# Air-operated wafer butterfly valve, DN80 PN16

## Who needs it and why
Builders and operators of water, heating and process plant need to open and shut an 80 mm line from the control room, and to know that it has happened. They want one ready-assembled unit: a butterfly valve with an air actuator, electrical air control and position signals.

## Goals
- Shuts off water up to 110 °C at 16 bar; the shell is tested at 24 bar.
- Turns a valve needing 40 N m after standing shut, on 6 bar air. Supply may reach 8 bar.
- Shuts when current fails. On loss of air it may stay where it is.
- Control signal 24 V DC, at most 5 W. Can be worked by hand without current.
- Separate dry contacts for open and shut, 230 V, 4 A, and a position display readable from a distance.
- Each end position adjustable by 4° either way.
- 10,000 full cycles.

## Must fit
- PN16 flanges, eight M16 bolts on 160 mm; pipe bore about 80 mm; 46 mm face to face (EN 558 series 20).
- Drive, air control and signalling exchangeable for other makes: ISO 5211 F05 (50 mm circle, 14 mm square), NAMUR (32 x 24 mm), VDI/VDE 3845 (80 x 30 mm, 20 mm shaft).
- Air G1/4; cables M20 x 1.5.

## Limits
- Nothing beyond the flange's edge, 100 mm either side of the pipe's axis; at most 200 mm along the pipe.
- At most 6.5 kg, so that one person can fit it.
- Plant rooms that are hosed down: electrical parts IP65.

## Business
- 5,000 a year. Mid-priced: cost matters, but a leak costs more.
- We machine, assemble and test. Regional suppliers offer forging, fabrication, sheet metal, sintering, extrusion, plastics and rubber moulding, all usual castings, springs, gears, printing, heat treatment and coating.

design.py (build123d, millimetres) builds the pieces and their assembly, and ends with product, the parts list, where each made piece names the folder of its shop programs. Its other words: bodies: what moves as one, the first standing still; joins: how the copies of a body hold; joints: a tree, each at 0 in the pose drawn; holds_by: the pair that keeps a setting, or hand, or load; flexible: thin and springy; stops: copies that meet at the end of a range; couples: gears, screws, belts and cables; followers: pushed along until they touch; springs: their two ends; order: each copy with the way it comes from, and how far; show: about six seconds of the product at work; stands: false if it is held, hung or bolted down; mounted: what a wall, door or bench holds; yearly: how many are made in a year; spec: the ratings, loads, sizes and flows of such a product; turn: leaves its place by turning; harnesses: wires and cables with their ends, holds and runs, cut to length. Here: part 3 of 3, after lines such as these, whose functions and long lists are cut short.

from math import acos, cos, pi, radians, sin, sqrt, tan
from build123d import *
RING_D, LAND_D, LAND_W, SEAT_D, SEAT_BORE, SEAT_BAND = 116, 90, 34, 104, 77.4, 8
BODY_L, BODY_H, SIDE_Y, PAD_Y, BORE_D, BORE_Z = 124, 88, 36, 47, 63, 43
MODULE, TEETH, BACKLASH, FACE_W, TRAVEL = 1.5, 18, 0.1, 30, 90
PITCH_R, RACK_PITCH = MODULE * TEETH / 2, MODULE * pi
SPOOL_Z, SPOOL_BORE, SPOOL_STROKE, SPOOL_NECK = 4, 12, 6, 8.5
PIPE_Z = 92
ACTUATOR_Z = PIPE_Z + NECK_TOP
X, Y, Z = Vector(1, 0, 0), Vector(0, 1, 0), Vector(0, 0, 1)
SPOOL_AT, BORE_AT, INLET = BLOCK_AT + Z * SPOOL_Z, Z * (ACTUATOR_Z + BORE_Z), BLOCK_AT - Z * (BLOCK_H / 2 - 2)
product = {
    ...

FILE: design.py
    "spec": {
        "mates": [["Valve body-1", "wafer valve 80"], ["Valve body-1", "F05 valve top"], ["Actuator body-1", "F05 actuator", Z * ACTUATOR_Z, -Z],
                  ["Actuator body-1", "NAMUR pad"], ["Solenoid body-1", "NAMUR valve"], ["Solenoid body-1", "G1/4 port"], ["Box base-1", "M20x1.5"]],
        "work": [{"drive": "piston 1", "by": "fluid", "out": "turn", "travel": TRAVEL, "newtons": 39000, "rated": round(2 * 0.6 * pi * BORE_D**2 / 4)}],  # both pistons' force at 6 bar on one
        "loads": [*[{"joint": f"piston {k}", "newtons": round(0.8 * pi * BORE_D**2 / 4)} for k in (1, 2)],  # 8 bar
                  {"joint": "turn", "newton_metres": round(2 * 0.8 * pi * BORE_D**2 / 4 * PITCH_R / 1000, 1)},  # both pistons together
                  {"on": "Disc-1", "newtons": round(1.6 * pi * SEAT_BORE**2 / 4), "way": X},  # 16 bar
                  {"in": "Valve body-1", "bar": 16}, {"in": "Actuator body-1", "bar": 8}, {"in": "Solenoid body-1", "bar": 8}],
        "flows": [
            {"of": "water", "bar": 16, "in": [-20, 0, PIPE_Z], "out": [20, 0, PIPE_Z], "open": {"turn": TRAVEL}, "shut": {"turn": 0}, "bore": 25},
            {"of": "air", "bar": 6, "in": INLET, "out": BORE_AT + Vector(-21, 0, -20), "open": {"pilot": SPOOL_STROKE}, "shut": {"pilot": 0}, "bore": 2.5},
            {"of": "air", "bar": 6, "in": INLET, "out": BORE_AT - X * (BODY_L / 2), "open": {"pilot": 0}, "shut": {"pilot": SPOOL_STROKE}, "bore": 2.5},
        ],
        "volts": 24, "watts": 3, "ip": 65, "size": [178, 147, 430], "grams": 5700,
    },
}
